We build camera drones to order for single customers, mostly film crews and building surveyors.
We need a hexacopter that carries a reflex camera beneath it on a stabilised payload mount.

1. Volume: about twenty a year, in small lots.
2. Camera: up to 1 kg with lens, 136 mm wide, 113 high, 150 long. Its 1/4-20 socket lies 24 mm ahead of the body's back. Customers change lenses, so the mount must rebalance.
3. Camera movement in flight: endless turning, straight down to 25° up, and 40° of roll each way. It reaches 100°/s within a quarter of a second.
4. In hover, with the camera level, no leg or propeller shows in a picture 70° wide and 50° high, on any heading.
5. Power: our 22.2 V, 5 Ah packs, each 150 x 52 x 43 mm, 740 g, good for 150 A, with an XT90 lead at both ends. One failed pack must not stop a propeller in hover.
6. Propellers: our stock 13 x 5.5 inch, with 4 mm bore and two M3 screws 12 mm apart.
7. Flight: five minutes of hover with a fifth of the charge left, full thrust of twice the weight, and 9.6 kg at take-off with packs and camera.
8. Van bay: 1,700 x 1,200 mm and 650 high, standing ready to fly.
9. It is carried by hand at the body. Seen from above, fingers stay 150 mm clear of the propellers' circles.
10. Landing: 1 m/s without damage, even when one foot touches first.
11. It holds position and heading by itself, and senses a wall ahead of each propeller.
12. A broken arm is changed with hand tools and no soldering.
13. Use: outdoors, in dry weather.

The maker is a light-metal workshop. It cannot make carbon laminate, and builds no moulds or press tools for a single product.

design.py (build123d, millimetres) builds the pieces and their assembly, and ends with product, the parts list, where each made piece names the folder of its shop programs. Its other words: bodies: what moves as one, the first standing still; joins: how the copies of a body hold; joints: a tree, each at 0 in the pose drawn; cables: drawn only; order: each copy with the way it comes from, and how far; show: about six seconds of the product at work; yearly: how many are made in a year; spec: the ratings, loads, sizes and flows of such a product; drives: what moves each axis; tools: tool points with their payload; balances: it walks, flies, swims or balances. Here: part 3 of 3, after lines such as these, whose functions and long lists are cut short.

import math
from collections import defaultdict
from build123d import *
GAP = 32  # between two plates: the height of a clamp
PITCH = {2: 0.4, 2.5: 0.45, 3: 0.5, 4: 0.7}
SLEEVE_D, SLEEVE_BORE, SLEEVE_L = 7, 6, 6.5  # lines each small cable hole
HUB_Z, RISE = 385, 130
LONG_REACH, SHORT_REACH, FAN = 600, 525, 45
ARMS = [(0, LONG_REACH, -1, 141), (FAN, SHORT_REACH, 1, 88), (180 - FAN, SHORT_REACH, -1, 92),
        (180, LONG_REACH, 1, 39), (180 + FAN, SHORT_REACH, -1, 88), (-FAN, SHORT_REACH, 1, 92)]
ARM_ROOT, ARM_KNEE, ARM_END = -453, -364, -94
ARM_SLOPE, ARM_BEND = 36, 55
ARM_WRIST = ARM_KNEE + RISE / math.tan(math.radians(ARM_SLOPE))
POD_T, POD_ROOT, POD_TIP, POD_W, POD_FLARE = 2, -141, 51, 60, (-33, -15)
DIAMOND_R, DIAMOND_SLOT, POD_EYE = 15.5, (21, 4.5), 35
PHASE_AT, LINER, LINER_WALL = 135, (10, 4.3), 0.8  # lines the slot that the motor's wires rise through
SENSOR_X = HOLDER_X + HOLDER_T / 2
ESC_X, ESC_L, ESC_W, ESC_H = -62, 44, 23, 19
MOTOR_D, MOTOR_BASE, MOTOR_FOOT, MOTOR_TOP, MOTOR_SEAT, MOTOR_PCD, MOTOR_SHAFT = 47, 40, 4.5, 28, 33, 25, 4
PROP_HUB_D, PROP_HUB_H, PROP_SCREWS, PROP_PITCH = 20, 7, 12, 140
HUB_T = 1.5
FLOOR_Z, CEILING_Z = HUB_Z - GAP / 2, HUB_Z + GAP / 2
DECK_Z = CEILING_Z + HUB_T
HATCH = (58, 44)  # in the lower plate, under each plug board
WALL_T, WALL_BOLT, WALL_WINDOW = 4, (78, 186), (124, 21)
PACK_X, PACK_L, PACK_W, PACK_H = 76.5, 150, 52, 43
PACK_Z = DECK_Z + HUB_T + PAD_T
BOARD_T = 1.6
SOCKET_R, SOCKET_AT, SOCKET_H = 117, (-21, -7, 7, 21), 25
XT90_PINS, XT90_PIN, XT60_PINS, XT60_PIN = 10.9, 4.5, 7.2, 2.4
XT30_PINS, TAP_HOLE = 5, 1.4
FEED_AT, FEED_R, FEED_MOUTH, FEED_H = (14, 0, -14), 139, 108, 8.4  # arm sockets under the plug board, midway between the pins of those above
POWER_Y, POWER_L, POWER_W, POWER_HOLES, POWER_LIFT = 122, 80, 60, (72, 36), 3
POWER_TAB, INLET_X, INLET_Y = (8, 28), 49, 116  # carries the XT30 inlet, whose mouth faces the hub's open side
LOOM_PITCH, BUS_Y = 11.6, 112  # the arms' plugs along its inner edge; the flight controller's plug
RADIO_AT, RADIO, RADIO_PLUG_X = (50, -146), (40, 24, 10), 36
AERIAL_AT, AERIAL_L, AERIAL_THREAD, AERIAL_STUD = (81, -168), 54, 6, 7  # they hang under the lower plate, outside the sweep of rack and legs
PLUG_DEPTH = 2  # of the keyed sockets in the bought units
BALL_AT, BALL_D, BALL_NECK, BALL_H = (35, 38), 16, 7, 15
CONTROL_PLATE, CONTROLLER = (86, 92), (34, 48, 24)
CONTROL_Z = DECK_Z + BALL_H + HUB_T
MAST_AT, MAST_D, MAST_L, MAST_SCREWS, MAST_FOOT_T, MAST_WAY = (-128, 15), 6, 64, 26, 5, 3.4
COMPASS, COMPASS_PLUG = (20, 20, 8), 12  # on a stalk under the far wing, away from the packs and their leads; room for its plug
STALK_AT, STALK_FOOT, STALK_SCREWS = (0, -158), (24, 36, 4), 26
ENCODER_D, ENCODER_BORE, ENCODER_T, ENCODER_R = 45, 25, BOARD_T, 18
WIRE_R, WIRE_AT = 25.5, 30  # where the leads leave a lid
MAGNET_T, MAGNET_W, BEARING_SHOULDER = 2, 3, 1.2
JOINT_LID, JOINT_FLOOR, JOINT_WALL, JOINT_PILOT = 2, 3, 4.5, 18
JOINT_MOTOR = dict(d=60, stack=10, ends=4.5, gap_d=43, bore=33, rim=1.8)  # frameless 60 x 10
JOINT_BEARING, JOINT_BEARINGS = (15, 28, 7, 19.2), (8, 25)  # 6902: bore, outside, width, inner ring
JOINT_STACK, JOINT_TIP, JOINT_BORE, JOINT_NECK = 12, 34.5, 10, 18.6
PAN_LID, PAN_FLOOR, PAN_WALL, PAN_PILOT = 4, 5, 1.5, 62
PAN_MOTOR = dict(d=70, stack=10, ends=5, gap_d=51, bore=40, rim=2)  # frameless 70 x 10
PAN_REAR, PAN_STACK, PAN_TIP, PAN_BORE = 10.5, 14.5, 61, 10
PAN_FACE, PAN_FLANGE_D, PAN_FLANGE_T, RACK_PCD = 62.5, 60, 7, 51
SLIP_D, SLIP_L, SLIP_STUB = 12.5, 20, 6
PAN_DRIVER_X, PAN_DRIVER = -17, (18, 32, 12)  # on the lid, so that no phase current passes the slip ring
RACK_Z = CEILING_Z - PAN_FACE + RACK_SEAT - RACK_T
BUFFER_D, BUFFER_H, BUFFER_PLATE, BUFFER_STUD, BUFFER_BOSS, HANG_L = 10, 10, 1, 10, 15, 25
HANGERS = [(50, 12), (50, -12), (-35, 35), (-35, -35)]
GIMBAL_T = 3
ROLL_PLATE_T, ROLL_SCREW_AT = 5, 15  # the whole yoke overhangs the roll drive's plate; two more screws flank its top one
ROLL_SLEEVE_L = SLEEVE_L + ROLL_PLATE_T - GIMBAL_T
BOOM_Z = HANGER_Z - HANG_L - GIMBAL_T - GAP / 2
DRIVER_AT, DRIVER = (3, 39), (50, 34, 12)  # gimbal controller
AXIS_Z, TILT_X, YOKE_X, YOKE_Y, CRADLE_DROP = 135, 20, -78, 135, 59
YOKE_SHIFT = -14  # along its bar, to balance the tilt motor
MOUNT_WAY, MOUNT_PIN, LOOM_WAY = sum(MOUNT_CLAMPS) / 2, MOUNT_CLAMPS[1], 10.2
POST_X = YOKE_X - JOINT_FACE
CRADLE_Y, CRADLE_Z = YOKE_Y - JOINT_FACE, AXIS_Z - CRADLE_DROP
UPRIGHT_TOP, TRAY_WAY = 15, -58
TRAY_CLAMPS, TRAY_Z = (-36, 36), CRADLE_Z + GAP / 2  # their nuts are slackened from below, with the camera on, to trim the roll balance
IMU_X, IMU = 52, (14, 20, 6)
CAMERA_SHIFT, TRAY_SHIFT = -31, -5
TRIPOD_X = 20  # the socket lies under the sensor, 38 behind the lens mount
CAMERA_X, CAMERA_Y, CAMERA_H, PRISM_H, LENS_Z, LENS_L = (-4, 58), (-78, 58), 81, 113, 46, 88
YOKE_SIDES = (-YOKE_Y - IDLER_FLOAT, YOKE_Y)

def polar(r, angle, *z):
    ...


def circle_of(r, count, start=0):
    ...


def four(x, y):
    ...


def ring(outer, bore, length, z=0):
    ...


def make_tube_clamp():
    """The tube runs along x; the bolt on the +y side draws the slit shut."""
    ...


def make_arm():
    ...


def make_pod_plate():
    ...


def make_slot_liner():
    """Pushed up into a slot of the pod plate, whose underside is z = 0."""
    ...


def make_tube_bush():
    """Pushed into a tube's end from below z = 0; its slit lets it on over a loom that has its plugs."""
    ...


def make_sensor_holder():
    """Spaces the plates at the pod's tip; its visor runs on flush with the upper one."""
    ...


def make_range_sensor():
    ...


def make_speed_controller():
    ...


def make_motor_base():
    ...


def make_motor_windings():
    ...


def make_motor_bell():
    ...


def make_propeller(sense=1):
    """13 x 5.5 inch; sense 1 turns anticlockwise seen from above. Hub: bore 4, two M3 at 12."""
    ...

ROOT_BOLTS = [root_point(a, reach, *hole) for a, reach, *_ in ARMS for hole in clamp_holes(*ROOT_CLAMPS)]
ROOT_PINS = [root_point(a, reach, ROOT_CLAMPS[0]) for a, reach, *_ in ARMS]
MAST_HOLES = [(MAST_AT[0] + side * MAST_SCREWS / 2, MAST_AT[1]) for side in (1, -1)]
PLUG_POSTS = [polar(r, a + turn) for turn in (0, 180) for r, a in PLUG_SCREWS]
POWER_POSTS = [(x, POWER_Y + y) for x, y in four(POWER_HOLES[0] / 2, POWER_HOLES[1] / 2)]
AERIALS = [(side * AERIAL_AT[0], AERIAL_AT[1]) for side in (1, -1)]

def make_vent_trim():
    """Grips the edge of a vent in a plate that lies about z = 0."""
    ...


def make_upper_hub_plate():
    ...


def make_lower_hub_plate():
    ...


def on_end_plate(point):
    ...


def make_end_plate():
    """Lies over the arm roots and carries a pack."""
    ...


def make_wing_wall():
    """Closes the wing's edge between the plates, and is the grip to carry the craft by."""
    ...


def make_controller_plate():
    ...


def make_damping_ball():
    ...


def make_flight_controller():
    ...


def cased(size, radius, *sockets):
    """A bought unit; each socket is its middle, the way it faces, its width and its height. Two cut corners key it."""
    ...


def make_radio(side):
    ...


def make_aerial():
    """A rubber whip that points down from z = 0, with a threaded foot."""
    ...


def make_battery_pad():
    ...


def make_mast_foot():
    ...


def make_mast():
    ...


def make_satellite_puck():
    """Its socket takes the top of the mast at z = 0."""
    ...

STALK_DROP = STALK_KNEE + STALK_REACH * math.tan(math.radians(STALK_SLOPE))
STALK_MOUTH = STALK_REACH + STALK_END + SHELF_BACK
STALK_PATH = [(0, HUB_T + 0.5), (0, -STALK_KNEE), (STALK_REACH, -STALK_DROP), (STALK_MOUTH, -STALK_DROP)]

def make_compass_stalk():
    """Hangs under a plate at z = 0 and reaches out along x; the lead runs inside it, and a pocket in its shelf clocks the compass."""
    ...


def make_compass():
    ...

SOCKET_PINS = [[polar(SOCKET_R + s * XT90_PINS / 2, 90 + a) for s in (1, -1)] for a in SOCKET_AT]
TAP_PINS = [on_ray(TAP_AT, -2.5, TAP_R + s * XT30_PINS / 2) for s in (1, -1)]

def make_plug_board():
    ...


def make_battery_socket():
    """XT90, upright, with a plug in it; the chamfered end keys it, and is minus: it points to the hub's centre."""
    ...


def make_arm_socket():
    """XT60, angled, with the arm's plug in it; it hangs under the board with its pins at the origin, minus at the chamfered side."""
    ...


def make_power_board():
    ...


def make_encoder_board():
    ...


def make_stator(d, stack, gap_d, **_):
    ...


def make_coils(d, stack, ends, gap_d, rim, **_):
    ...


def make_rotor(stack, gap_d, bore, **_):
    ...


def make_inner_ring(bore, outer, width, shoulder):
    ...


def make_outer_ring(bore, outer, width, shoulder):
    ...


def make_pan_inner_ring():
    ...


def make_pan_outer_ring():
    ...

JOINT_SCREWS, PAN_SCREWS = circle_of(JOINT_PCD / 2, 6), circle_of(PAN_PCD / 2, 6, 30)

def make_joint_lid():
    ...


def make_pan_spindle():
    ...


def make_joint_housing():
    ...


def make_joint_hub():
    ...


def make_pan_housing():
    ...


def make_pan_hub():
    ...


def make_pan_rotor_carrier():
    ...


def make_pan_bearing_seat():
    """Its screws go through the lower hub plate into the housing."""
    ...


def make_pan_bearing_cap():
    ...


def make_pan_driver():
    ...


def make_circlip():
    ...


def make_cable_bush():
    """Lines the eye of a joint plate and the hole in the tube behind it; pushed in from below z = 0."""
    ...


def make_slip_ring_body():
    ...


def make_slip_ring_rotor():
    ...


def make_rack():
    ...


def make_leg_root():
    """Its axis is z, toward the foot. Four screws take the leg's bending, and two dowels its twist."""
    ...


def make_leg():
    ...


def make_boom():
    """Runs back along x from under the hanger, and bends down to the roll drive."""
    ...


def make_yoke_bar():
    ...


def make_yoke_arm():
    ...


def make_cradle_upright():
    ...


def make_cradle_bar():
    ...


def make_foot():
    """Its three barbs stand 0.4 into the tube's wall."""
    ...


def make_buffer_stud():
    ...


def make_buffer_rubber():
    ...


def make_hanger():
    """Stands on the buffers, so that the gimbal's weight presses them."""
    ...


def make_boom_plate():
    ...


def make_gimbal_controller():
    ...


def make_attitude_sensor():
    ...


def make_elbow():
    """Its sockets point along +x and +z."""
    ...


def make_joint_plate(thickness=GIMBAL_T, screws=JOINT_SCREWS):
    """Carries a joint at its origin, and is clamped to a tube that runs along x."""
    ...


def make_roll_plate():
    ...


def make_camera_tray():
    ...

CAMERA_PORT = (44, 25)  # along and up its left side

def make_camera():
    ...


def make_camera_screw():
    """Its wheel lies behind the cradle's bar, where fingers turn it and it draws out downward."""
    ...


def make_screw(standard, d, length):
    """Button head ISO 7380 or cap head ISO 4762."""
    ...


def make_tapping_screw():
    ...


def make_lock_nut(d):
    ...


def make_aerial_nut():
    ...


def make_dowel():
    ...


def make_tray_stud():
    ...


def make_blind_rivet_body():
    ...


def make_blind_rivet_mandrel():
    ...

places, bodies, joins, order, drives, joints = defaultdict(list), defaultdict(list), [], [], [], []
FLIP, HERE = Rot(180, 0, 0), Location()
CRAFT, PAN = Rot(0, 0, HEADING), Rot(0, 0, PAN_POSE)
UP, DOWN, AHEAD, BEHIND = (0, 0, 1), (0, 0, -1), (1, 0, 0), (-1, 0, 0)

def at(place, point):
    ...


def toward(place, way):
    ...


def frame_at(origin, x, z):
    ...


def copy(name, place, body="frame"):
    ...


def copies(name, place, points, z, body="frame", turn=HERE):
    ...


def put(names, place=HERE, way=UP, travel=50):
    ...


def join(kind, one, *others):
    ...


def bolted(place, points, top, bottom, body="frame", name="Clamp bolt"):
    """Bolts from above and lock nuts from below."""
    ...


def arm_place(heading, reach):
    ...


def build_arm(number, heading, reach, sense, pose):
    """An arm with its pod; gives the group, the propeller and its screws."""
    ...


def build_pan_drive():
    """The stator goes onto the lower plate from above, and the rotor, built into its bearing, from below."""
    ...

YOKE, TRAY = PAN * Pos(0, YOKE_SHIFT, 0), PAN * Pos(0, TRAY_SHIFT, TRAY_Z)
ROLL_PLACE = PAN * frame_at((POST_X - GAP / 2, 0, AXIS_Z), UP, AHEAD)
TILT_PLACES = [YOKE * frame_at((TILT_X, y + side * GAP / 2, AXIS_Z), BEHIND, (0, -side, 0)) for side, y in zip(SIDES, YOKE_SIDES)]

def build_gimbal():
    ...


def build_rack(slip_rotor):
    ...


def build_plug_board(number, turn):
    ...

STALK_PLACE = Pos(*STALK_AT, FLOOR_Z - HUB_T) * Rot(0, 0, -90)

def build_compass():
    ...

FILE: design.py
def build_craft():
    lower_plate = copy("Lower hub plate", Pos(0, 0, FLOOR_Z - HUB_T))
    arms = [build_arm(number, *arm) for number, arm in enumerate(ARMS, 1)]
    pan, pan_lid, slip_rotor = build_pan_drive()
    pan_driver = copy("Pan driver", Pos(PAN_DRIVER_X, 0, DECK_Z))
    join("glue", pan_driver, pan_lid)  # heat-conducting tape
    rack, gimbal = build_rack(slip_rotor), build_gimbal()
    plug_boards = [build_plug_board(number, turn) for number, turn in ((1, 0), (2, 180))]
    radios = [copy(name, Pos(side * RADIO_AT[0], RADIO_AT[1], FLOOR_Z)) for name, side in (("Receiver", 1), ("Video transmitter", -1))]
    join("glue", lower_plate, *radios)  # double-sided tape
    aerials = [copy(name, Pos(*point, FLOOR_Z - HUB_T)) for name, point in zip(("Control aerial", "Video aerial"), AERIALS)]
    trims = [copy("Vent trim", Pos(0, 0, CEILING_Z + HUB_T / 2) * Rot(0, 0, turn) * flip) for turn in (0, 180) for flip in (HERE, FLIP)]
    upper_plate, control_plate = copy("Upper hub plate", Pos(0, 0, CEILING_Z)), copy("Controller plate", Pos(0, 0, CONTROL_Z - HUB_T))
    balls, controller = copies("Damping ball", HERE, four(*BALL_AT), DECK_Z), copy("Flight controller", Pos(0, 0, CONTROL_Z))
    join("snap", upper_plate, *balls, *trims)
    join("snap", control_plate, *balls)
    join("glue", controller, control_plate)  # foam tape
    ends, pads, packs = ([copy(name, Rot(0, 0, turn) * Pos(x, 0, z)) for turn in (0, 180)]
                         for name, x, z in (("End plate", 0, DECK_Z), ("Battery pad", PACK_X, DECK_Z + HUB_T), ("Battery", PACK_X, PACK_Z)))
    for end, pad, pack in zip(ends, pads, packs):
        join("glue", pad, end, pack)  # the pad is two self-adhesive halves that interlock, and peel apart to change the pack
    foot_z = DECK_Z + HUB_T
    foot, mast, puck = (copy(name, Pos(*MAST_AT, foot_z + z)) for name, z in (("Mast foot", 0), ("Mast", MAST_FOOT_T), ("Satellite puck", MAST_FOOT_T + MAST_L)))
    join("glue", mast, foot, puck)
    under, posts = FLOOR_Z - HUB_T, PLUG_POSTS + MAST_HOLES
    through = ROOT_BOLTS + four(*WALL_BOLT)
    camera = copy("Camera", TRAY * Pos(CAMERA_SHIFT, 0, GIMBAL_T), "cradle")
    order.extend([
        {"put": [lower_plate]},
        *pan,
        put(copies("Hub standoff", HERE, posts, FLOOR_Z)), put(copies("Short screw", HERE, posts, under, turn=FLIP), way=DOWN),
        put(copies("Board spacer", HERE, POWER_POSTS, FLOOR_Z) + radios), put(copy("Power board", Pos(0, POWER_Y, FLOOR_Z + POWER_LIFT))),
        *bolted(HERE, POWER_POSTS, FLOOR_Z + POWER_LIFT + BOARD_T, under, name="Board bolt"),
        put(aerials, way=DOWN, travel=15), put(copies("Aerial nut", HERE, AERIALS, FLOOR_Z), travel=15), *build_compass(),
        put([copy("Wing wall", Rot(0, 0, turn) * Pos(0, 0, FLOOR_Z)) for turn in (0, 180)]),
        *[put(arm[0]) for arm in arms],
        put(upper_plate), put(trims, travel=10), put(copies("Plate screw", HERE, PAN_SCREWS, DECK_Z)), put(ends), put(pan_driver),
        put([copy("Long clamp bolt", Pos(*p, DECK_Z + HUB_T)) if on_end_plate(p) else copy("Clamp bolt", Pos(*p, DECK_Z)) for p in through]),
        put(copies("Lock nut", HERE, through, under, turn=FLIP), way=DOWN, travel=12),
        put(copies("Pin screw", HERE, ROOT_PINS, DECK_Z + HUB_T)),
        *[put(board) for board in plug_boards], put(copies("Plate screw", HERE, PLUG_POSTS, DECK_Z + BOARD_T)),
        put(balls), put(control_plate), put(controller),
        put(foot), put(copies("Mast screw", HERE, MAST_HOLES, foot_z + MAST_FOOT_T)), put(mast), put(puck),
        put(rack, way=DOWN), put(copies("Rack screw", PAN, circle_of(RACK_PCD / 2, 6), RACK_Z, "rack", FLIP), way=DOWN),
        put(gimbal, way=DOWN, travel=30),
        {"put": copies("Plate screw", PAN, HANGERS, BOOM_Z + GAP / 2, "rack", FLIP), "path": [toward(PAN, (0, 0, -70)), toward(PAN, (250, 0, 0))]},
        put(camera, PAN, AHEAD, 120), put(copy("Camera screw", TRAY * Pos(TRIPOD_X + CAMERA_SHIFT, 0, 0) * FLIP, "cradle"), way=DOWN, travel=40),
        put(pads), put(packs, travel=20), put([arm[1] for arm in arms]), put([screw for arm in arms for screw in arm[2]])])


build_craft()

# ================================================================ cables
# Rails
#   22.2 V   two packs in parallel, 80 A in hover and 226 A at most; each has a 10 AWG pair and an XT90 at both ends, one to each plug board,
#            so a plug carries 20 A in hover and 59 A at most, and either pack alone feeds all six arms
#            each plug board has a 60 A high-current fuse (12.5 x 10) for each of its three arms and a 10 A fuse for its tap; one tap feeds the power board, the other the gimbal
#   5 V      step-down converter on the power board, behind a 2 A fuse of its own: flight controller, receiver, satellite puck and compass, and nothing else
#   12 V     step-down converter on the power board, behind a second 2 A fuse: video transmitter, by way of the flight controller's loom
#   5 V      regulator from the 12 V rail, behind a 0.2 A resettable fuse: the six range sensors, 90 mA; the gimbal's drivers make their own low rails
# Loads
#   rotors 1 to 6        40 A speed controller in the pod; XT60 and 14 AWG pair through the arm, three phase wires; throttle lead from the power board
#   range sensors        flight controller's inputs, by way of the power board; four-core lead through the arm
#   pan motor, encoder   pan driver, on an 18 AWG pair from the tap, 4 A at most; three phase wires and a lead through the lid
#   slip ring            four circuits a pole carry the gimbal controller's 6 A at most; two the bus, one the video, one the shutter
#   roll motor, encoder  gimbal controller; three phase wires and a lead through the boom
#   tilt motor, encoder  gimbal controller; the same through boom, roll spindle and the yoke's left side
#                        an encoder's lead is three screened pairs: 3.3 V, sine and cosine
#   attitude sensor, camera   gimbal controller; leads through roll spindle, the yoke's right side, idler spindle and cradle
#   compass              flight controller's bus; four-core lead between the hub plates and through the stalk
#   aerials              a coaxial lead from each radio
#   stop                 the radio's kill switch cuts all six throttles and the gimbal in the flight controller, which also lands on a low pack;
#                        pulling the four pack plugs isolates the craft
# All soldering is done on the bench. With its four screws out, a plug board tips up on its leads, which opens its fuses and plugs to the hand.
# The leads in mast, stalk and gimbal are threaded with their crimped contacts bare, and their housings are pushed on afterwards.
cables = []
RED, DARK = "red rubber", "black rubber"
PACK_WIRE, ARM_WIRE, LOOM, ROTOR_WIRE, TAP_WIRE, LEAD, PAN_WIRE, THIN_LEAD = 5, 3.4, 3, 2.4, 2.4, 2, 1.8, 1.6  # diameters
LAY = 1.1  # from wire to wire in a loom, in diameters
BEND = 3.3  # radius, in diameters


def run(corners, place=HERE, body="frame"):
    return [(body, Vector(at(place, corner))) for corner in corners]


def beside(way, shift, place=HERE):
    """The way of one cable of a loom; its shift from the middle lies square to the first straight."""
    straights = [(b - a).normalized() for (_, a), (_, b) in zip(way, way[1:])]
    shift, shifted = Vector(toward(place, shift)), []
    for (body, corner), before, after in zip(way, straights[:1] + straights, straights + straights[-1:]):
        mitre = (before + after).normalized()
        shifted.append((body, corner + shift - before * (shift.dot(mitre) / before.dot(mitre))))
        shift -= mitre * (2 * shift.dot(mitre))
    return shifted


def cable(d, finish, way):
    """Straights from corner to corner, joined by arcs."""
    straights = [(b - a).normalized() for (_, a), (_, b) in zip(way, way[1:])]
    through = [(*way[0], straights[0])]
    for (body, corner), before, after in zip(way[1:], straights, straights[1:]):
        reach = BEND * d * math.tan(math.radians(before.get_angle(after)) / 2)
        through += [(body, corner - before * reach, before), (body, corner + after * reach, after)]
    through.append((*way[-1], straights[-1]))
    cables.append({"d": d, "finish": finish, "through": [[body, [round(v, 2) for v in point], [round(v, 4) for v in along]] for body, point, along in through]})


def phases(d, way, place):
    """A motor's three wires, bunched round a way that starts along the z of place."""
    for angle in (90, 210, 330):
        cable(d, DARK, beside(way, polar(LAY * d / math.sqrt(3), angle, 0), place))


def along_arm(heading, reach, drop, end):
    """Through the tube, at drop under its middle, to the corners named in end."""
    return run([(ARM_KNEE, 0, -RISE - drop), (ARM_WRIST, 0, -drop), *end], arm_place(heading, reach))


SIGNAL_DROP, FEED_Z, SIGNAL_Z = 5, DECK_Z - FEED_H / 2, FLOOR_Z + POWER_LIFT + BOARD_T + 2
POWER_EDGE, POWER_TOP = POWER_Y - POWER_W / 2, FLOOR_Z + POWER_LIFT + BOARD_T
RISER_X, UPPER_Z, MIDDLE_Z = 17.7, HUB_Z + 10, HUB_Z + 5.3  # through the vents; levels between the plates

def wire_arms():
    esc_back, esc_front = ESC_X - ESC_L / 2, ESC_X + ESC_L / 2
    for heading, reach, *_ in ARMS:
        pod, middle = arm_place(heading, reach), reach == LONG_REACH
        # each plug board feeds the two short arms beside it and one long arm
        board = Rot(0, 0, 0 if 0 < heading <= 180 else 180)
        side = 1 if heading in (FAN, 180 + FAN) else -1
        socket, x = board * Rot(0, 0, FEED_AT[1 if middle else 1 + side]), side * 26
        inside = ([(0, 84, UPPER_Z), (0, 72, UPPER_Z), (-72, 0, UPPER_Z), (-90, 0, UPPER_Z), (-120, 0, HUB_Z)] if middle else
                  [(x, 75, HUB_Z), (x, 47.5, HUB_Z), (side * 47.5, 47.5, HUB_Z)])
        way = run([(0, FEED_MOUTH, FEED_Z), (0, FEED_MOUTH - 6, FEED_Z)], socket) + run(inside, board) + along_arm(heading, reach, 0, [(esc_back, 0, 0)])
        for colour, pole in ((RED, 1), (DARK, -1)):
            cable(ARM_WIRE, colour, beside(way, (pole * XT60_PINS / 2, 0, 0), socket))

        # throttle and sensor leads leave one plug of the power board
        side = 1 if abs(heading) < 90 else -1
        rank = {FAN: 2, 0: 1, -FAN: 0}[heading if side > 0 else 180 - heading]
        x, high = (rank + 0.5) * LOOM_PITCH, HUB_Z - SIGNAL_DROP
        inside = [[(x, 60, SIGNAL_Z), (47.5, 18, SIGNAL_Z), (47.5, -10, SIGNAL_Z), (47.5, -30, high), (47.5, -47.5, high)],
                  [(x, 57, SIGNAL_Z), (x + 57, 0, SIGNAL_Z), (100, 0, SIGNAL_Z), (125, 0, high)],
                  [(x, 84, SIGNAL_Z), (x, 68, high), (x, 44, high), (44, 44, high)]][rank]
        way = run([(side * x, y, z) for x, y, z in [(x, POWER_EDGE, SIGNAL_Z), *inside]])
        cable(THIN_LEAD, "white rubber", beside(way + along_arm(heading, reach, SIGNAL_DROP, [(esc_back, 0, -SIGNAL_DROP)]), (side * LEAD, 0, 0)))
        cable(LEAD, DARK, way + along_arm(heading, reach, SIGNAL_DROP, [(-130, 0, -SIGNAL_DROP), (-105, 0, 5), (SENSOR_X - 6, 0, 5)]))

        # the phases rise through a slot of the plate and a notch of the motor's base
        for k in (-1, 0, 1):
            x, y = (v + k * 1.9 for v in polar(DIAMOND_R, PHASE_AT))
            cable(ROTOR_WIRE, DARK, run([(esc_front, 8, -6 - 4 * k), (x, y, -6 - 4 * k), (x, y, GAP / 2 + POD_T + MOTOR_FOOT + 0.7)], pod))


def wire_hub():
    high, plug = PACK_Z + PACK_H - 7, DECK_Z + BOARD_T + SOCKET_H - 3
    for board in (HERE, Rot(0, 0, 180)):
        for side, pins in ((1, SOCKET_PINS[0]), (-1, SOCKET_PINS[-1])):
            for colour, pin, x, y in zip((RED, DARK), pins, (71, 64), (91, 85)):
                cable(PACK_WIRE, colour, run([(side * x, PACK_L / 2, high), (side * x, y, high), (*pin, high), (*pin, plug)], board))

    # the first tap's pigtail crosses under its board and loops back into the power board's inlet
    loop, inlet_z, tap_z = INLET_X + 19, POWER_TOP + 2.6, DECK_Z - FEED_H - 1.8
    for colour, pin, side in zip((RED, DARK), TAP_PINS, (1, -1)):
        y = INLET_Y + side * XT30_PINS / 2
        cable(TAP_WIRE, colour, run([(*pin, DECK_Z), (*pin, tap_z), (INLET_X, y, tap_z), (loop, y, tap_z), (loop, y, inlet_z), (INLET_X - 10, y, inlet_z)]))

    # to the flight controller's two rows of sockets
    socket_y, socket_z, slip_z, under = CONTROLLER[1] / 2 - 2, CONTROL_Z + 7, CEILING_Z - PAN_TIP + SLIP_L, DECK_Z + 8
    cable(LOOM, DARK, run([(RISER_X, BUS_Y, POWER_TOP + 6), (RISER_X, BUS_Y, MIDDLE_Z), (RISER_X, 58, MIDDLE_Z), (RISER_X, 58, socket_z), (11, socket_y, socket_z)]))
    radio_y, radio_z = RADIO_AT[1] + RADIO[1] / 2 - PLUG_DEPTH, FLOOR_Z + RADIO[2] / 2

    def from_controller(y, dz, *corners):
        return run([(-11, -socket_y, socket_z + dz), (-RISER_X, y, socket_z + dz), *corners])

    cable(LOOM, DARK, from_controller(-55, -2.7, (-RISER_X, -55, MIDDLE_Z), (-42, -40, MIDDLE_Z), (-70, 0, MIDDLE_Z), (-106, 31, MIDDLE_Z), (*MAST_AT, MIDDLE_Z),
                                      (*MAST_AT, DECK_Z + HUB_T + MAST_FOOT_T + MAST_L)))
    cable(LEAD, DARK, from_controller(-66, 2.7, (-RISER_X, -66, radio_z), (-RADIO_PLUG_X, -84, radio_z), (-RADIO_PLUG_X, radio_y, radio_z)))
    to_receiver = from_controller(-60, 0.2, (-RISER_X, -60, radio_z), (RADIO_PLUG_X, -60, radio_z), (RADIO_PLUG_X, radio_y, radio_z))
    for colour, side in ((RED, 1), (DARK, -1)):
        cable(THIN_LEAD, colour, beside(to_receiver, (side * LAY * THIN_LEAD / 2, 0, 0)))
    rim, level = 3 - HATCH[0] / 2, radio_z + 3  # along the side of the hatch
    to_stalk = run([(-5, -socket_y, socket_z + 2.7), (-RISER_X, -73, socket_z + 2.7), (-RISER_X, -73, level), (rim, -100, level), (rim, -136, level), (*STALK_AT, level)])
    cable(LEAD, DARK, to_stalk + run([(x, 0, z) for x, z in (*STALK_PATH[1:-1], (STALK_MOUTH + COMPASS_PLUG + PLUG_DEPTH, -STALK_DROP))], STALK_PLACE))
    for side, (x, y) in zip((1, -1), AERIALS):
        start, top = side * (RADIO_AT[0] + RADIO[0] / 2 - PLUG_DEPTH), FLOOR_Z - HUB_T + AERIAL_STUD
        cable(THIN_LEAD, DARK, run([(start, RADIO_AT[1], radio_z), (x, RADIO_AT[1], radio_z), (x, y + 12, top + 7), (x, y, top + 7), (x, y, top)]))

    # from the second tap to the pan driver, and from there to the pan motor, its encoder and the slip ring
    face, flank = PAN_DRIVER_X + PAN_DRIVER[0] / 2 - PLUG_DEPTH, PLUG_DEPTH - PAN_DRIVER[1] / 2
    feed = run([(RISER_X + 14, -127, MIDDLE_Z), (RISER_X - 3, -127, MIDDLE_Z), (RISER_X - 3, -90, MIDDLE_Z), (RISER_X, -72, MIDDLE_Z), (RISER_X, -72, under),
                (RISER_X, -54, under), (PAN_DRIVER_X, -28, under), (PAN_DRIVER_X, flank, under)])
    for colour, (x, y), side in zip((RED, DARK), TAP_PINS, (-1, 1)):
        tap = run([(-x, -y, z) for z in (DECK_Z, MIDDLE_Z)])
        cable(TAP_WIRE, colour, tap + beside(feed, (0, side * LAY * TAP_WIRE / 2, 0)))
        cable(LEAD, colour, run([(face, side * 2.5, under), (-1, side * 2.5, under), (-1, side * 2.5, slip_z)]))
    cable(THIN_LEAD, DARK, run([(face, 0, under), (-2.5, 0, under), (-2.5, 0, slip_z)]))
    cable(THIN_LEAD, DARK, run([(3, socket_y, socket_z), (3, 36, socket_z), (3, 36, under), (2, 1.5, under), (2, 1.5, slip_z)]))

    def out_of_lid(r, z, level):
        x, y = polar(r, -WIRE_AT)
        return run([(x, y, CEILING_Z - z), (x, y, level), (face + 10, -11.5, level), (face, -11.5, level)])

    phases(PAN_WIRE, out_of_lid(WIRE_R + 0.9, PAN_STACK - PAN_MOTOR["ends"], under + 0.4), Rot(0, 0, 90))
    cable(THIN_LEAD, DARK, out_of_lid(WIRE_R - 2.1, PAN_FLOOR + ENCODER_T + 1.4, under - 3.2))


def wire_gimbal():
    side, front, level = DRIVER_AT[1] - DRIVER[1] / 2, DRIVER_AT[0] + DRIVER[0] / 2, BOOM_Z + GAP / 2 - DRIVER[2] / 2
    cable(LOOM, DARK, run([(0, 0, CEILING_Z - PAN_TIP - 7), (0, 0, level + 2), (0, side + PLUG_DEPTH, level + 2)], PAN, "rack"))
    stand_off, y = 8.5, DRIVER_AT[1]  # how far the leads stand off a joint's plate
    pitch, start = LAY * THIN_LEAD, PAN * frame_at((0, 0, 0), (0, 1, 0), AHEAD)
    row = pitch * math.sqrt(3) / 2

    def over_plate(place, body, thickness=GIMBAL_T):
        """Out of the tube, through the plate's eye, and along its back to the spindle."""
        back = -thickness - stand_off
        return run([(MOUNT_WAY, 0, GAP / 2), (MOUNT_WAY, 0, back), (0, 0, back)], place, body)

    def into_lid(way, place, body, r, z):
        """Leaves the loom behind the eye, for the coils or the encoder board."""
        behind = ((CRAFT * place).inverse() * Pos(way[-2][1])).position.Z
        return way[:-1] + run([polar(r, WIRE_AT, behind), polar(r, WIRE_AT, z)], place, body)

    knee = [(POST_X + ARM_BEND + x, 0, BOOM_Z - ARM_BEND + z) for x, z in (polar(ARM_BEND / math.cos(math.radians(15)), a) for a in (105, 135, 165))]
    trunk = run([(front - PLUG_DEPTH, y, level), (front + 6, y, level), (front + 24, y, BOOM_Z), (front + 40, y, BOOM_Z), (front + 40, 0, BOOM_Z), *knee], PAN, "rack")
    trunk += over_plate(ROLL_PLACE, "rack", ROLL_PLATE_T)
    right, left = (trunk + run([(YOKE_X, 0, AXIS_Z), (YOKE_X, YOKE_SHIFT + arm, AXIS_Z)], PAN, "yoke") + over_plate(place, "yoke")
                   for arm, place in zip(YOKE_SIDES, TILT_PLACES))
    upright = YOKE_SHIFT - CRADLE_Y
    right += run([(TILT_X, upright, AXIS_Z), (TILT_X, upright, CRADLE_Z), (TILT_X, TRAY_WAY, CRADLE_Z), (IMU_X, TRAY_WAY, CRADLE_Z)], PAN, "cradle")
    for way, across, place, body in ((trunk, 1.5 * pitch, ROLL_PLACE, "rack"), (left, -0.5 * pitch, TILT_PLACES[1], "yoke")):
        phases(THIN_LEAD, into_lid(beside(way, (across, row / 3, 0), start), place, body, WIRE_R + 1.15, JOINT_STACK - JOINT_MOTOR["ends"]), start)
        cable(THIN_LEAD, DARK, into_lid(beside(way, (across, -row, 0), start), place, body, WIRE_R - 2.1, JOINT_FLOOR + ENCODER_T + 1.4))
    cable(THIN_LEAD, DARK, beside(right + run([(IMU_X, TRAY_WAY, TRAY_Z - IMU[2] + PLUG_DEPTH)], PAN, "cradle"), (0.5 * pitch, -row, 0), start))
    port_x, port_y, port_z = CAMERA_SHIFT + CAMERA_PORT[0], TRAY_SHIFT + CAMERA_Y[1], TRAY_Z + GIMBAL_T + CAMERA_PORT[1]
    to_camera = run([(IMU_X, port_y + 7, CRADLE_Z), (port_x, port_y + 7, port_z), (port_x, port_y - PLUG_DEPTH, port_z)], PAN, "cradle")
    cable(THIN_LEAD, DARK, beside(right + to_camera, (0.5 * pitch, row, 0), start))


wire_arms()
wire_hub()
wire_gimbal()

if __name__ == "__main__":
    def each(name, piece):
        return [place * piece for place in places[name]]

    clamp, socket, aerial = make_tube_clamp(), make_battery_socket(), make_aerial()
    assembly = Compound(children=[
        *each("Lower hub plate", make_lower_hub_plate()),  # Lower hub plate
        *each("Upper hub plate", make_upper_hub_plate()),  # Upper hub plate
        *each("End plate", make_end_plate()),  # End plate
        *each("Wing wall", make_wing_wall()),  # Wing wall
        *each("Tube clamp", clamp),  # Tube clamp
        *each("Blue tube clamp", clamp),  # Blue tube clamp
        *each("Arm", make_arm()),  # Arm
        *each("Tube bush", make_tube_bush()),  # Tube bush
        *each("Pod plate", make_pod_plate()),  # Pod plate
        *each("Slot liner", make_slot_liner()),  # Slot liner
        *each("Pod spacer", ring(6, 3, GAP)),  # Pod spacer
        *each("Sensor holder", make_sensor_holder()),  # Sensor holder
        *each("Range sensor", make_range_sensor()),  # Range sensor
        *each("Speed controller", make_speed_controller()),  # Speed controller
        *each("Motor base", make_motor_base()),  # Motor base
        *each("Motor windings", make_motor_windings()),  # Motor windings
        *each("Motor bell", make_motor_bell()),  # Motor bell
        *each("Propeller CCW", make_propeller(1)),  # Propeller CCW
        *each("Propeller CW", make_propeller(-1)),  # Propeller CW
        *each("Plug board", make_plug_board()),  # Plug board
        *each("Battery socket", socket),  # Battery socket
        *each("Red battery socket", socket),  # Red battery socket
        *each("Arm socket", make_arm_socket()),  # Arm socket
        *each("Power board", make_power_board()),  # Power board
        *each("Board spacer", ring(6, 3.2, POWER_LIFT)),  # Board spacer
        *each("Hub standoff", ring(6, 3, GAP)),  # Hub standoff
        *each("Receiver", make_radio(1)),  # Receiver
        *each("Video transmitter", make_radio(-1)),  # Video transmitter
        *each("Control aerial", aerial),  # Control aerial
        *each("Video aerial", aerial),  # Video aerial
        *each("Aerial nut", make_aerial_nut()),  # Aerial nut
        *each("Vent trim", make_vent_trim()),  # Vent trim
        *each("Damping ball", make_damping_ball()),  # Damping ball
        *each("Controller plate", make_controller_plate()),  # Controller plate
        *each("Flight controller", make_flight_controller()),  # Flight controller
        *each("Battery pad", make_battery_pad()),  # Battery pad
        *each("Battery", cased((PACK_W, PACK_L, PACK_H), 3)),  # Battery
        *each("Mast foot", make_mast_foot()),  # Mast foot
        *each("Mast", make_mast()),  # Mast
        *each("Satellite puck", make_satellite_puck()),  # Satellite puck
        *each("Compass stalk", make_compass_stalk()),  # Compass stalk
        *each("Compass", make_compass()),  # Compass
        *each("Pan spindle", make_pan_spindle()),  # Pan spindle
        *each("Pan housing", make_pan_housing()),  # Pan housing
        *each("Pan hub", make_pan_hub()),  # Pan hub
        *each("Pan stator", make_stator(**PAN_MOTOR)),  # Pan stator
        *each("Pan coils", make_coils(**PAN_MOTOR)),  # Pan coils
        *each("Pan rotor", make_rotor(**PAN_MOTOR)),  # Pan rotor
        *each("Pan magnet", ring(PAN_MOTOR["bore"] + 2 * MAGNET_W, PAN_MOTOR["bore"], MAGNET_T)),  # Pan magnet
        *each("Pan rotor carrier", make_pan_rotor_carrier()),  # Pan rotor carrier
        *each("Pan bearing seat", make_pan_bearing_seat()),  # Pan bearing seat
        *each("Pan bearing cap", make_pan_bearing_cap()),  # Pan bearing cap
        *each("Pan bearing inner ring", make_pan_inner_ring()),  # Pan bearing inner ring
        *each("Pan bearing outer ring", make_pan_outer_ring()),  # Pan bearing outer ring
        *each("Slip ring body", make_slip_ring_body()),  # Slip ring body
        *each("Slip ring rotor", make_slip_ring_rotor()),  # Slip ring rotor
        *each("Pan driver", make_pan_driver()),  # Pan driver
        *each("Encoder board", make_encoder_board()),  # Encoder board
        *each("Rack", make_rack()),  # Rack
        *each("Leg root", make_leg_root()),  # Leg root
        *each("Leg dowel", make_dowel()),  # Leg dowel
        *each("Leg", make_leg()),  # Leg
        *each("Foot", make_foot()),  # Foot
        *each("Buffer stud", make_buffer_stud()),  # Buffer stud
        *each("Buffer rubber", make_buffer_rubber()),  # Buffer rubber
        *each("Hanger", make_hanger()),  # Hanger
        *each("Hanger spacer", ring(6, 3, HANG_L)),  # Hanger spacer
        *each("Boom plate", make_boom_plate()),  # Boom plate
        *each("Gimbal controller", make_gimbal_controller()),  # Gimbal controller
        *each("Boom", make_boom()),  # Boom
        *each("Elbow", make_elbow()),  # Elbow
        *each("Yoke bar", make_yoke_bar()),  # Yoke bar
        *each("Yoke arm", make_yoke_arm()),  # Yoke arm
        *each("Cradle upright", make_cradle_upright()),  # Cradle upright
        *each("Cradle bar", make_cradle_bar()),  # Cradle bar
        *each("Joint plate", make_joint_plate()),  # Joint plate
        *each("Roll plate", make_roll_plate()),  # Roll plate
        *each("Joint lid", make_joint_lid()),  # Joint lid
        *each("Joint housing", make_joint_housing()),  # Joint housing
        *each("Joint hub", make_joint_hub()),  # Joint hub
        *each("Joint stator", make_stator(**JOINT_MOTOR)),  # Joint stator
        *each("Joint coils", make_coils(**JOINT_MOTOR)),  # Joint coils
        *each("Joint rotor", make_rotor(**JOINT_MOTOR)),  # Joint rotor
        *each("Joint magnet", ring(JOINT_MOTOR["bore"] + 2 * MAGNET_W, JOINT_MOTOR["bore"], MAGNET_T)),  # Joint magnet
        *each("Joint bearing inner ring", make_inner_ring(*JOINT_BEARING)),  # Joint bearing inner ring
        *each("Joint bearing outer ring", make_outer_ring(*JOINT_BEARING)),  # Joint bearing outer ring
        *each("Cable sleeve", ring(SLEEVE_D, SLEEVE_BORE, SLEEVE_L)),  # Cable sleeve
        *each("Roll sleeve", ring(SLEEVE_D, SLEEVE_BORE, ROLL_SLEEVE_L)),  # Roll sleeve
        *each("Cable bush", make_cable_bush()),  # Cable bush
        *each("Circlip", make_circlip()),  # Circlip
        *each("Stop screw", make_screw("ISO4762", 3, 4)),  # Stop screw
        *each("Elbow rivet", make_blind_rivet_body()),  # Elbow rivet
        *each("Elbow rivet mandrel", make_blind_rivet_mandrel()),  # Elbow rivet mandrel
        *each("Camera tray", make_camera_tray()),  # Camera tray
        *each("Attitude sensor", make_attitude_sensor()),  # Attitude sensor
        *each("Camera", make_camera()),  # Camera
        *each("Camera screw", make_camera_screw()),  # Camera screw
        *each("Clamp bolt", make_screw("ISO4762", 3, 40)),  # Clamp bolt
        *each("Long clamp bolt", make_screw("ISO4762", 3, 45)),  # Long clamp bolt
        *each("Tray stud", make_tray_stud()),  # Tray stud
        *each("Lock nut", make_lock_nut(3)),  # Lock nut
        *each("Motor screw", make_screw("ISO7380", 3, 6)),  # Motor screw
        *each("Short screw", make_screw("ISO7380", 3, 6)),  # Short screw
        *each("Pin screw", make_screw("ISO7380", 3, 10)),  # Pin screw
        *each("Pod pin screw", make_screw("ISO7380", 3, 8)),  # Pod pin screw
        *each("Gimbal pin screw", make_screw("ISO7380", 3, 6)),  # Gimbal pin screw
        *each("Propeller screw", make_screw("ISO7380", 3, 12)),  # Propeller screw
        *each("Plate screw", make_screw("ISO7380", 3, 10)),  # Plate screw
        *each("Board bolt", make_screw("ISO7380", 3, 12)),  # Board bolt
        *each("Mast screw", make_screw("ISO7380", 3, 12)),  # Mast screw
        *each("Stalk bolt", make_screw("ISO7380", 3, 12)),  # Stalk bolt
        *each("Pan cap screw", make_screw("ISO7380", 3, 10)),  # Pan cap screw
        *each("Pan seat screw", make_screw("ISO4762", 3, 20)),  # Pan seat screw
        *each("Pan hub screw", make_screw("ISO4762", 4, 20)),  # Pan hub screw
        *each("Sensor screw", make_tapping_screw()),  # Sensor screw
        *each("Encoder screw", make_screw("ISO4762", 2, 4)),  # Encoder screw
        *each("Joint screw", make_screw("ISO7380", 2.5, 10)),  # Joint screw
        *each("Roll screw", make_screw("ISO4762", 2.5, 12)),  # Roll screw
        *each("Rack screw", make_screw("ISO7380", 4, 16)),  # Rack screw
        *each("Leg screw", make_screw("ISO4762", 4, 12)),  # Leg screw
        *each("Buffer nut", make_lock_nut(4)),  # Buffer nut
    ])


def made(name, material, finish):
    return {name: {"folder": name.lower().replace(" ", "_"), "material": material, "finish": finish}}


def bought(name, what, material, finish, grams, **more):
    return {name: {"bought": what, "material": material, "finish": finish, "grams": grams, **more}}


def tapped(d, start, end, male=False, pitch=None):
    return {"male": male, "d": d, "pitch": pitch or PITCH[d], "from": list(start), "to": list(end)}


HARD, MILD = "aluminium 7075-T6", "aluminium 6061-T6"
WHITE, SILVER, BLUE, GREEN, BLACK = "#f2f0f0 paint", "#a8a8a8 anodised", "#1c1cb4 anodised", "#14601c anodised", "black anodised"
MOTOR = "brushless outrunner motor 4114, 500 KV, shaft 4, 22.2 V 36 A"
PAN_KIT, JOINT_KIT = "frameless torque motor 70 x 10, bore 40, 0.75 N m", "frameless torque motor 60 x 10, bore 33, 0.5 N m"
BUFFER, SLIP_RING = "rubber buffer mount 10 x 10 M4, two studs 10 mm", "capsule slip ring 12.5 mm, 12 circuits, 2 A"
CROSSED_ROLLERS = "crossed roller bearing 40 x 65 x 10, split outer ring, 10.6 kN"
AERIAL_FOOT = [tapped(AERIAL_THREAD, (0, 0, 0), (0, 0, AERIAL_STUD), True, 0.75)]
RIVET = "blind rivet 3 x 8, dome, aluminium, grip 3.5 to 5"

product = {
    "name": "Gull-wing camera hexacopter",
    "yearly": 20,
    "pieces": {
        **made("Lower hub plate", HARD, WHITE), **made("Upper hub plate", HARD, WHITE), **made("Pod plate", HARD, WHITE),
        **made("End plate", HARD, "#969696 anodised"), **made("Controller plate", HARD, "#e0d24a anodised"),
        **made("Hanger", HARD, BLACK), **made("Boom plate", HARD, BLACK), **made("Joint plate", HARD, "#383838 anodised"), **made("Camera tray", MILD, SILVER),
        **made("Roll plate", HARD, "#383838 anodised"),
        **made("Tube clamp", MILD, BLACK), "Blue tube clamp": {"folder": "tube_clamp", "material": MILD, "finish": BLUE},
        **made("Arm", MILD, SILVER), **made("Leg", HARD, SILVER), **made("Mast", MILD, BLACK),
        **made("Boom", MILD, BLUE), **made("Yoke bar", MILD, BLUE), **made("Yoke arm", MILD, BLUE),
        **made("Cradle upright", MILD, BLUE), **made("Cradle bar", MILD, BLUE),
        **made("Wing wall", "PA12", "#24603a plastic"), **made("Sensor holder", "PA12", "white plastic"), **made("Mast foot", "PA12", "black plastic"),
        **made("Elbow", "PA12", "#1c1cb4 plastic"), **made("Cable bush", "PA12", "black plastic"), **made("Tube bush", "PA12", "black plastic"),
        **made("Slot liner", "PA12", "black plastic"), **made("Compass stalk", "PA12", "black plastic"),
        **made("Pan spindle", HARD, BLACK), **made("Pan housing", MILD, GREEN), **made("Pan hub", HARD, BLACK), **made("Rack", HARD, GREEN),
        **made("Pan rotor carrier", HARD, BLACK), **made("Pan bearing seat", HARD, GREEN), **made("Pan bearing cap", HARD, BLACK),
        **made("Leg root", HARD, "#d8d0d0 anodised"),
        **made("Joint lid", HARD, BLACK), **made("Joint housing", MILD, GREEN), **made("Joint hub", HARD, BLACK),
        **made("Plug board", "FR4", "#969696 plastic"), **made("Power board", "FR4", "green plastic"), **made("Encoder board", "FR4", "green plastic"),
        **bought("Motor base", MOTOR, "aluminium 7075", BLACK, 20, threads=[tapped(3, (*p, 0), (*p, MOTOR_FOOT)) for p in circle_of(MOTOR_PCD / 2, 4)]),
        **bought("Motor windings", MOTOR, "copper on silicon steel", "copper", 76),
        **bought("Motor bell", MOTOR, "aluminium and steel", BLACK, 64,
                 threads=[tapped(3, (*p, MOTOR_SEAT), (*p, MOTOR_SEAT - 6)) for p in circle_of(PROP_SCREWS / 2, 2)]),
        **bought("Propeller CCW", "carbon propeller 13 x 5.5 inch, anticlockwise", "carbon fibre", "#484848 plastic", 18),
        **bought("Propeller CW", "carbon propeller 13 x 5.5 inch, clockwise", "carbon fibre", "#484848 plastic", 18),
        **bought("Speed controller", "brushless speed controller 6S, 40 A", "aluminium", BLACK, 28),
        **bought("Range sensor", "ultrasonic range sensor HC-SR04, 5 V 15 mA", "aluminium", "aluminium", 9),  # two aluminium cans on a circuit board
        **bought("Battery", "lithium polymer pack 6S 22.2 V 5000 mAh 30C, an XT90 lead at each end, with balancing and protection board and thermistor",
                 "lithium polymer", "#2820d8 plastic", 740),
        **bought("Battery pad", "interlocking mushroom fastener pad, self-adhesive, cut to 50 x 124", "PA6", "black plastic", 9),
        **bought("Battery socket", "XT90 board socket, 90 A, black", "PA6", "black plastic", 8),
        **bought("Red battery socket", "XT90 anti-spark board socket, 90 A, red", "PA6", "#501010 plastic", 8),
        **bought("Arm socket", "XT60 angled board socket with plug, 60 A", "PA6", "yellow plastic", 7),
        **bought("Flight controller", "flight controller with inertial units and barometer, 5 V 2 W", "ABS", "#c81820 plastic", 34),
        **bought("Satellite puck", "satellite receiver, 5 V 0.5 W", "ABS", "white plastic", 24),
        **bought("Compass", "three-axis compass module with CAN bus, 5 V 0.2 W", "ABS", "black plastic", 5),
        **bought("Receiver", "radio control receiver 2.4 GHz, 5 V", "ABS", "black plastic", 14),
        **bought("Video transmitter", "video transmitter 5.8 GHz, 12 V 4 W", "aluminium", BLACK, 22),
        **bought("Control aerial", "whip aerial 2.4 GHz, panel foot M6 x 0.75, with coaxial lead", "TPE", "black plastic", 5, threads=AERIAL_FOOT),
        **bought("Video aerial", "whip aerial 5.8 GHz, panel foot M6 x 0.75, with coaxial lead", "TPE", "black plastic", 5, threads=AERIAL_FOOT),
        **bought("Vent trim", "rubber edge trim for 1.5 mm sheet, cut to length", "rubber", "black rubber", 1, flexible=True),
        **bought("Gimbal controller", "brushless gimbal controller with two drivers, sine and cosine encoder inputs and CAN bus, 22.2 V, 11 A a motor", "aluminium", BLACK, 34),
        **bought("Pan driver", "brushless servo driver with sine and cosine encoder input and CAN bus, 22.2 V, 15 A", "aluminium", BLACK, 14),
        **bought("Attitude sensor", "gimbal attitude sensor, 5 V", "ABS", "black plastic", 3),
        **bought("Damping ball", "silicone damping ball 16 mm", "silicone", "#301820 rubber", 1.5),
        **bought("Foot", "domed rubber tube plug with barbs, for 22 x 1 tube", "rubber", "grey rubber", 6),
        # the 60 x 10 motor is taken without Hall sensors, since each joint has its encoder; the motors' lead-outs are drawn as cables
        **bought("Pan stator", PAN_KIT, "laminated silicon steel", "steel", 89), **bought("Pan coils", PAN_KIT, "copper, potted", "copper", 103),
        **bought("Pan rotor", PAN_KIT, "steel ring with neodymium magnets", "nickel", 72),
        **bought("Joint stator", JOINT_KIT, "laminated silicon steel", "steel", 68), **bought("Joint coils", JOINT_KIT, "copper, potted", "copper", 70),
        **bought("Joint rotor", JOINT_KIT, "steel ring with neodymium magnets", "nickel", 54),
        **bought("Pan magnet", "encoder ring magnet 46 x 40 x 2, diametric", "neodymium", "nickel", 6),
        **bought("Joint magnet", "encoder ring magnet 39 x 33 x 2, diametric", "neodymium", "nickel", 5),
        **bought("Pan bearing inner ring", CROSSED_ROLLERS, "bearing steel", "ground steel", 67.3),
        **bought("Pan bearing outer ring", CROSSED_ROLLERS, "bearing steel", "ground steel", 92.7),
        "Joint bearing inner ring": {"bought": "BEARING 6902"}, "Joint bearing outer ring": {"bought": "BEARING 6902"},
        **bought("Circlip", "shaft circlip DIN 471 15 x 1, groove 14.3 x 1.1", "spring steel", "blackened spring steel", 0.7, flexible=True),
        **bought("Slip ring body", SLIP_RING, "ABS", "black plastic", 6), **bought("Slip ring rotor", SLIP_RING, "ABS", "black plastic", 3),
        **bought("Buffer stud", BUFFER, "zinc steel", "zinc steel", 1.5, threads=[tapped(4, (0, 0, 0), (0, 0, -BUFFER_STUD), male=True)]),
        **bought("Buffer rubber", BUFFER, "rubber, 55 shore a", "black rubber", 0.7, flexible=True),
        **bought("Cable sleeve", "nylon tube 7 x 6, cut to 6.5", "PA6", "black plastic", 0.08),
        **bought("Roll sleeve", "nylon tube 7 x 6, cut to 8.5", "PA6", "black plastic", 0.1),
        **bought("Elbow rivet", RIVET, "aluminium AlMg3.5", "aluminium", 0.16, set=True),  # drawn with its blind end swollen
        **bought("Elbow rivet mandrel", RIVET, "mild steel", "zinc steel", 0.21),
        **bought("Pod spacer", "aluminium round spacer M3 x 32, threaded, outside 6", "aluminium", BLACK, 1.9, threads=[tapped(3, (0, 0, 0), (0, 0, GAP))]),
        **bought("Board spacer", "aluminium round spacer M3 x 3, plain, outside 6", "aluminium", "aluminium", 0.2),
        **bought("Hub standoff", "aluminium round spacer M3 x 32, threaded, outside 6", "aluminium", "aluminium", 1.9, threads=[tapped(3, (0, 0, 0), (0, 0, GAP))]),
        **bought("Hanger spacer", "aluminium round spacer M3 x 25, threaded, outside 6", "aluminium", "aluminium", 1.5, threads=[tapped(3, (0, 0, 0), (0, 0, HANG_L))]),
        **bought("Camera", "reflex camera with 18-55 mm lens", "PC", "#343434 plastic", 1000, threads=[tapped(6.35, (TRIPOD_X, 0, 0), (TRIPOD_X, 0, 6.5), pitch=1.27)]),
        **bought("Camera screw", "knurled tripod screw 1/4-20 UNC x 8, wheel 22 x 4", "stainless steel", "steel", 13,
                 threads=[tapped(6.35, (0, 0, 0), (0, 0, -8), True, 1.27)]),
        "Lock nut": {"bought": "ISO10511 M3"}, "Buffer nut": {"bought": "ISO10511 M4"}, "Sensor screw": {"bought": "TAPPING 2.2x6.5"},
        "Clamp bolt": {"bought": "ISO4762 M3x40"}, "Long clamp bolt": {"bought": "ISO4762 M3x45"}, "Tray stud": {"bought": "STUD M3x40"},
        "Pod pin screw": {"bought": "ISO7380 M3x8"}, "Gimbal pin screw": {"bought": "ISO7380 M3x6"}, "Aerial nut": {"bought": "ISO4035 M6x0.75"},
        "Motor screw": {"bought": "ISO7380 M3x6"}, "Short screw": {"bought": "ISO7380 M3x6"}, "Stop screw": {"bought": "ISO4762 M3x4"},
        **{name: {"bought": "ISO7380 M3x10"} for name in ("Pin screw", "Plate screw", "Pan cap screw")},
        **{name: {"bought": "ISO7380 M3x12"} for name in ("Propeller screw", "Board bolt", "Mast screw", "Stalk bolt")},
        "Encoder screw": {"bought": "ISO4762 M2x4"}, "Joint screw": {"bought": "ISO7380 M2.5x10"}, "Rack screw": {"bought": "ISO7380 M4x16"},
        "Leg screw": {"bought": "ISO4762 M4x12"}, "Leg dowel": {"bought": "ISO2338 4x10"},
        "Roll screw": {"bought": "ISO4762 M2.5x12"}, "Pan seat screw": {"bought": "ISO4762 M3x20"}, "Pan hub screw": {"bought": "ISO4762 M4x20"},  # class 12.9
    },
    "bodies": dict(bodies),
    "joins": joins,
    "joints": joints,
    "drives": drives,

    "tools": [{"on": "Camera tray-1", "at": at(PAN, (TILT_X, 0, AXIS_Z)), "payload_kg": 1}],  # the camera's centre of mass, where roll and tilt cross
    "balances": True,  # it flies; without power it stands on its three legs
    "cables": cables,
    "order": order,
    "show": [
        {"move": {f"rotor {k}": 720 for k in range(1, 7)}, "seconds": 1, "steady": True},
        {"move": {**{f"rotor {k}": 2160 for k in range(1, 7)}, "pan": 120, "tilt": 70}, "seconds": 1.5},
        {"move": {**{f"rotor {k}": 3600 for k in range(1, 7)}, "pan": 240, "tilt": 20, "roll": 25}, "seconds": 1.5},
        {"move": {**{f"rotor {k}": 4680 for k in range(1, 7)}, "pan": 320, "tilt": -25, "roll": -25}, "seconds": 1.2},
        {"move": {**{f"rotor {k}": 5400 for k in range(1, 7)}, "pan": 360, "tilt": 0, "roll": 0}, "seconds": 1},
    ],
    "spec": {"grams": 9600, "volts": 22.2, "mates": [["Camera-1", "1/4-20"]],
             "loads": [{"on": f"Motor base-{k}", "newtons": 33, "way": list(UP)} for k in (1, 2)]},  # full thrust on a long and a short arm
}
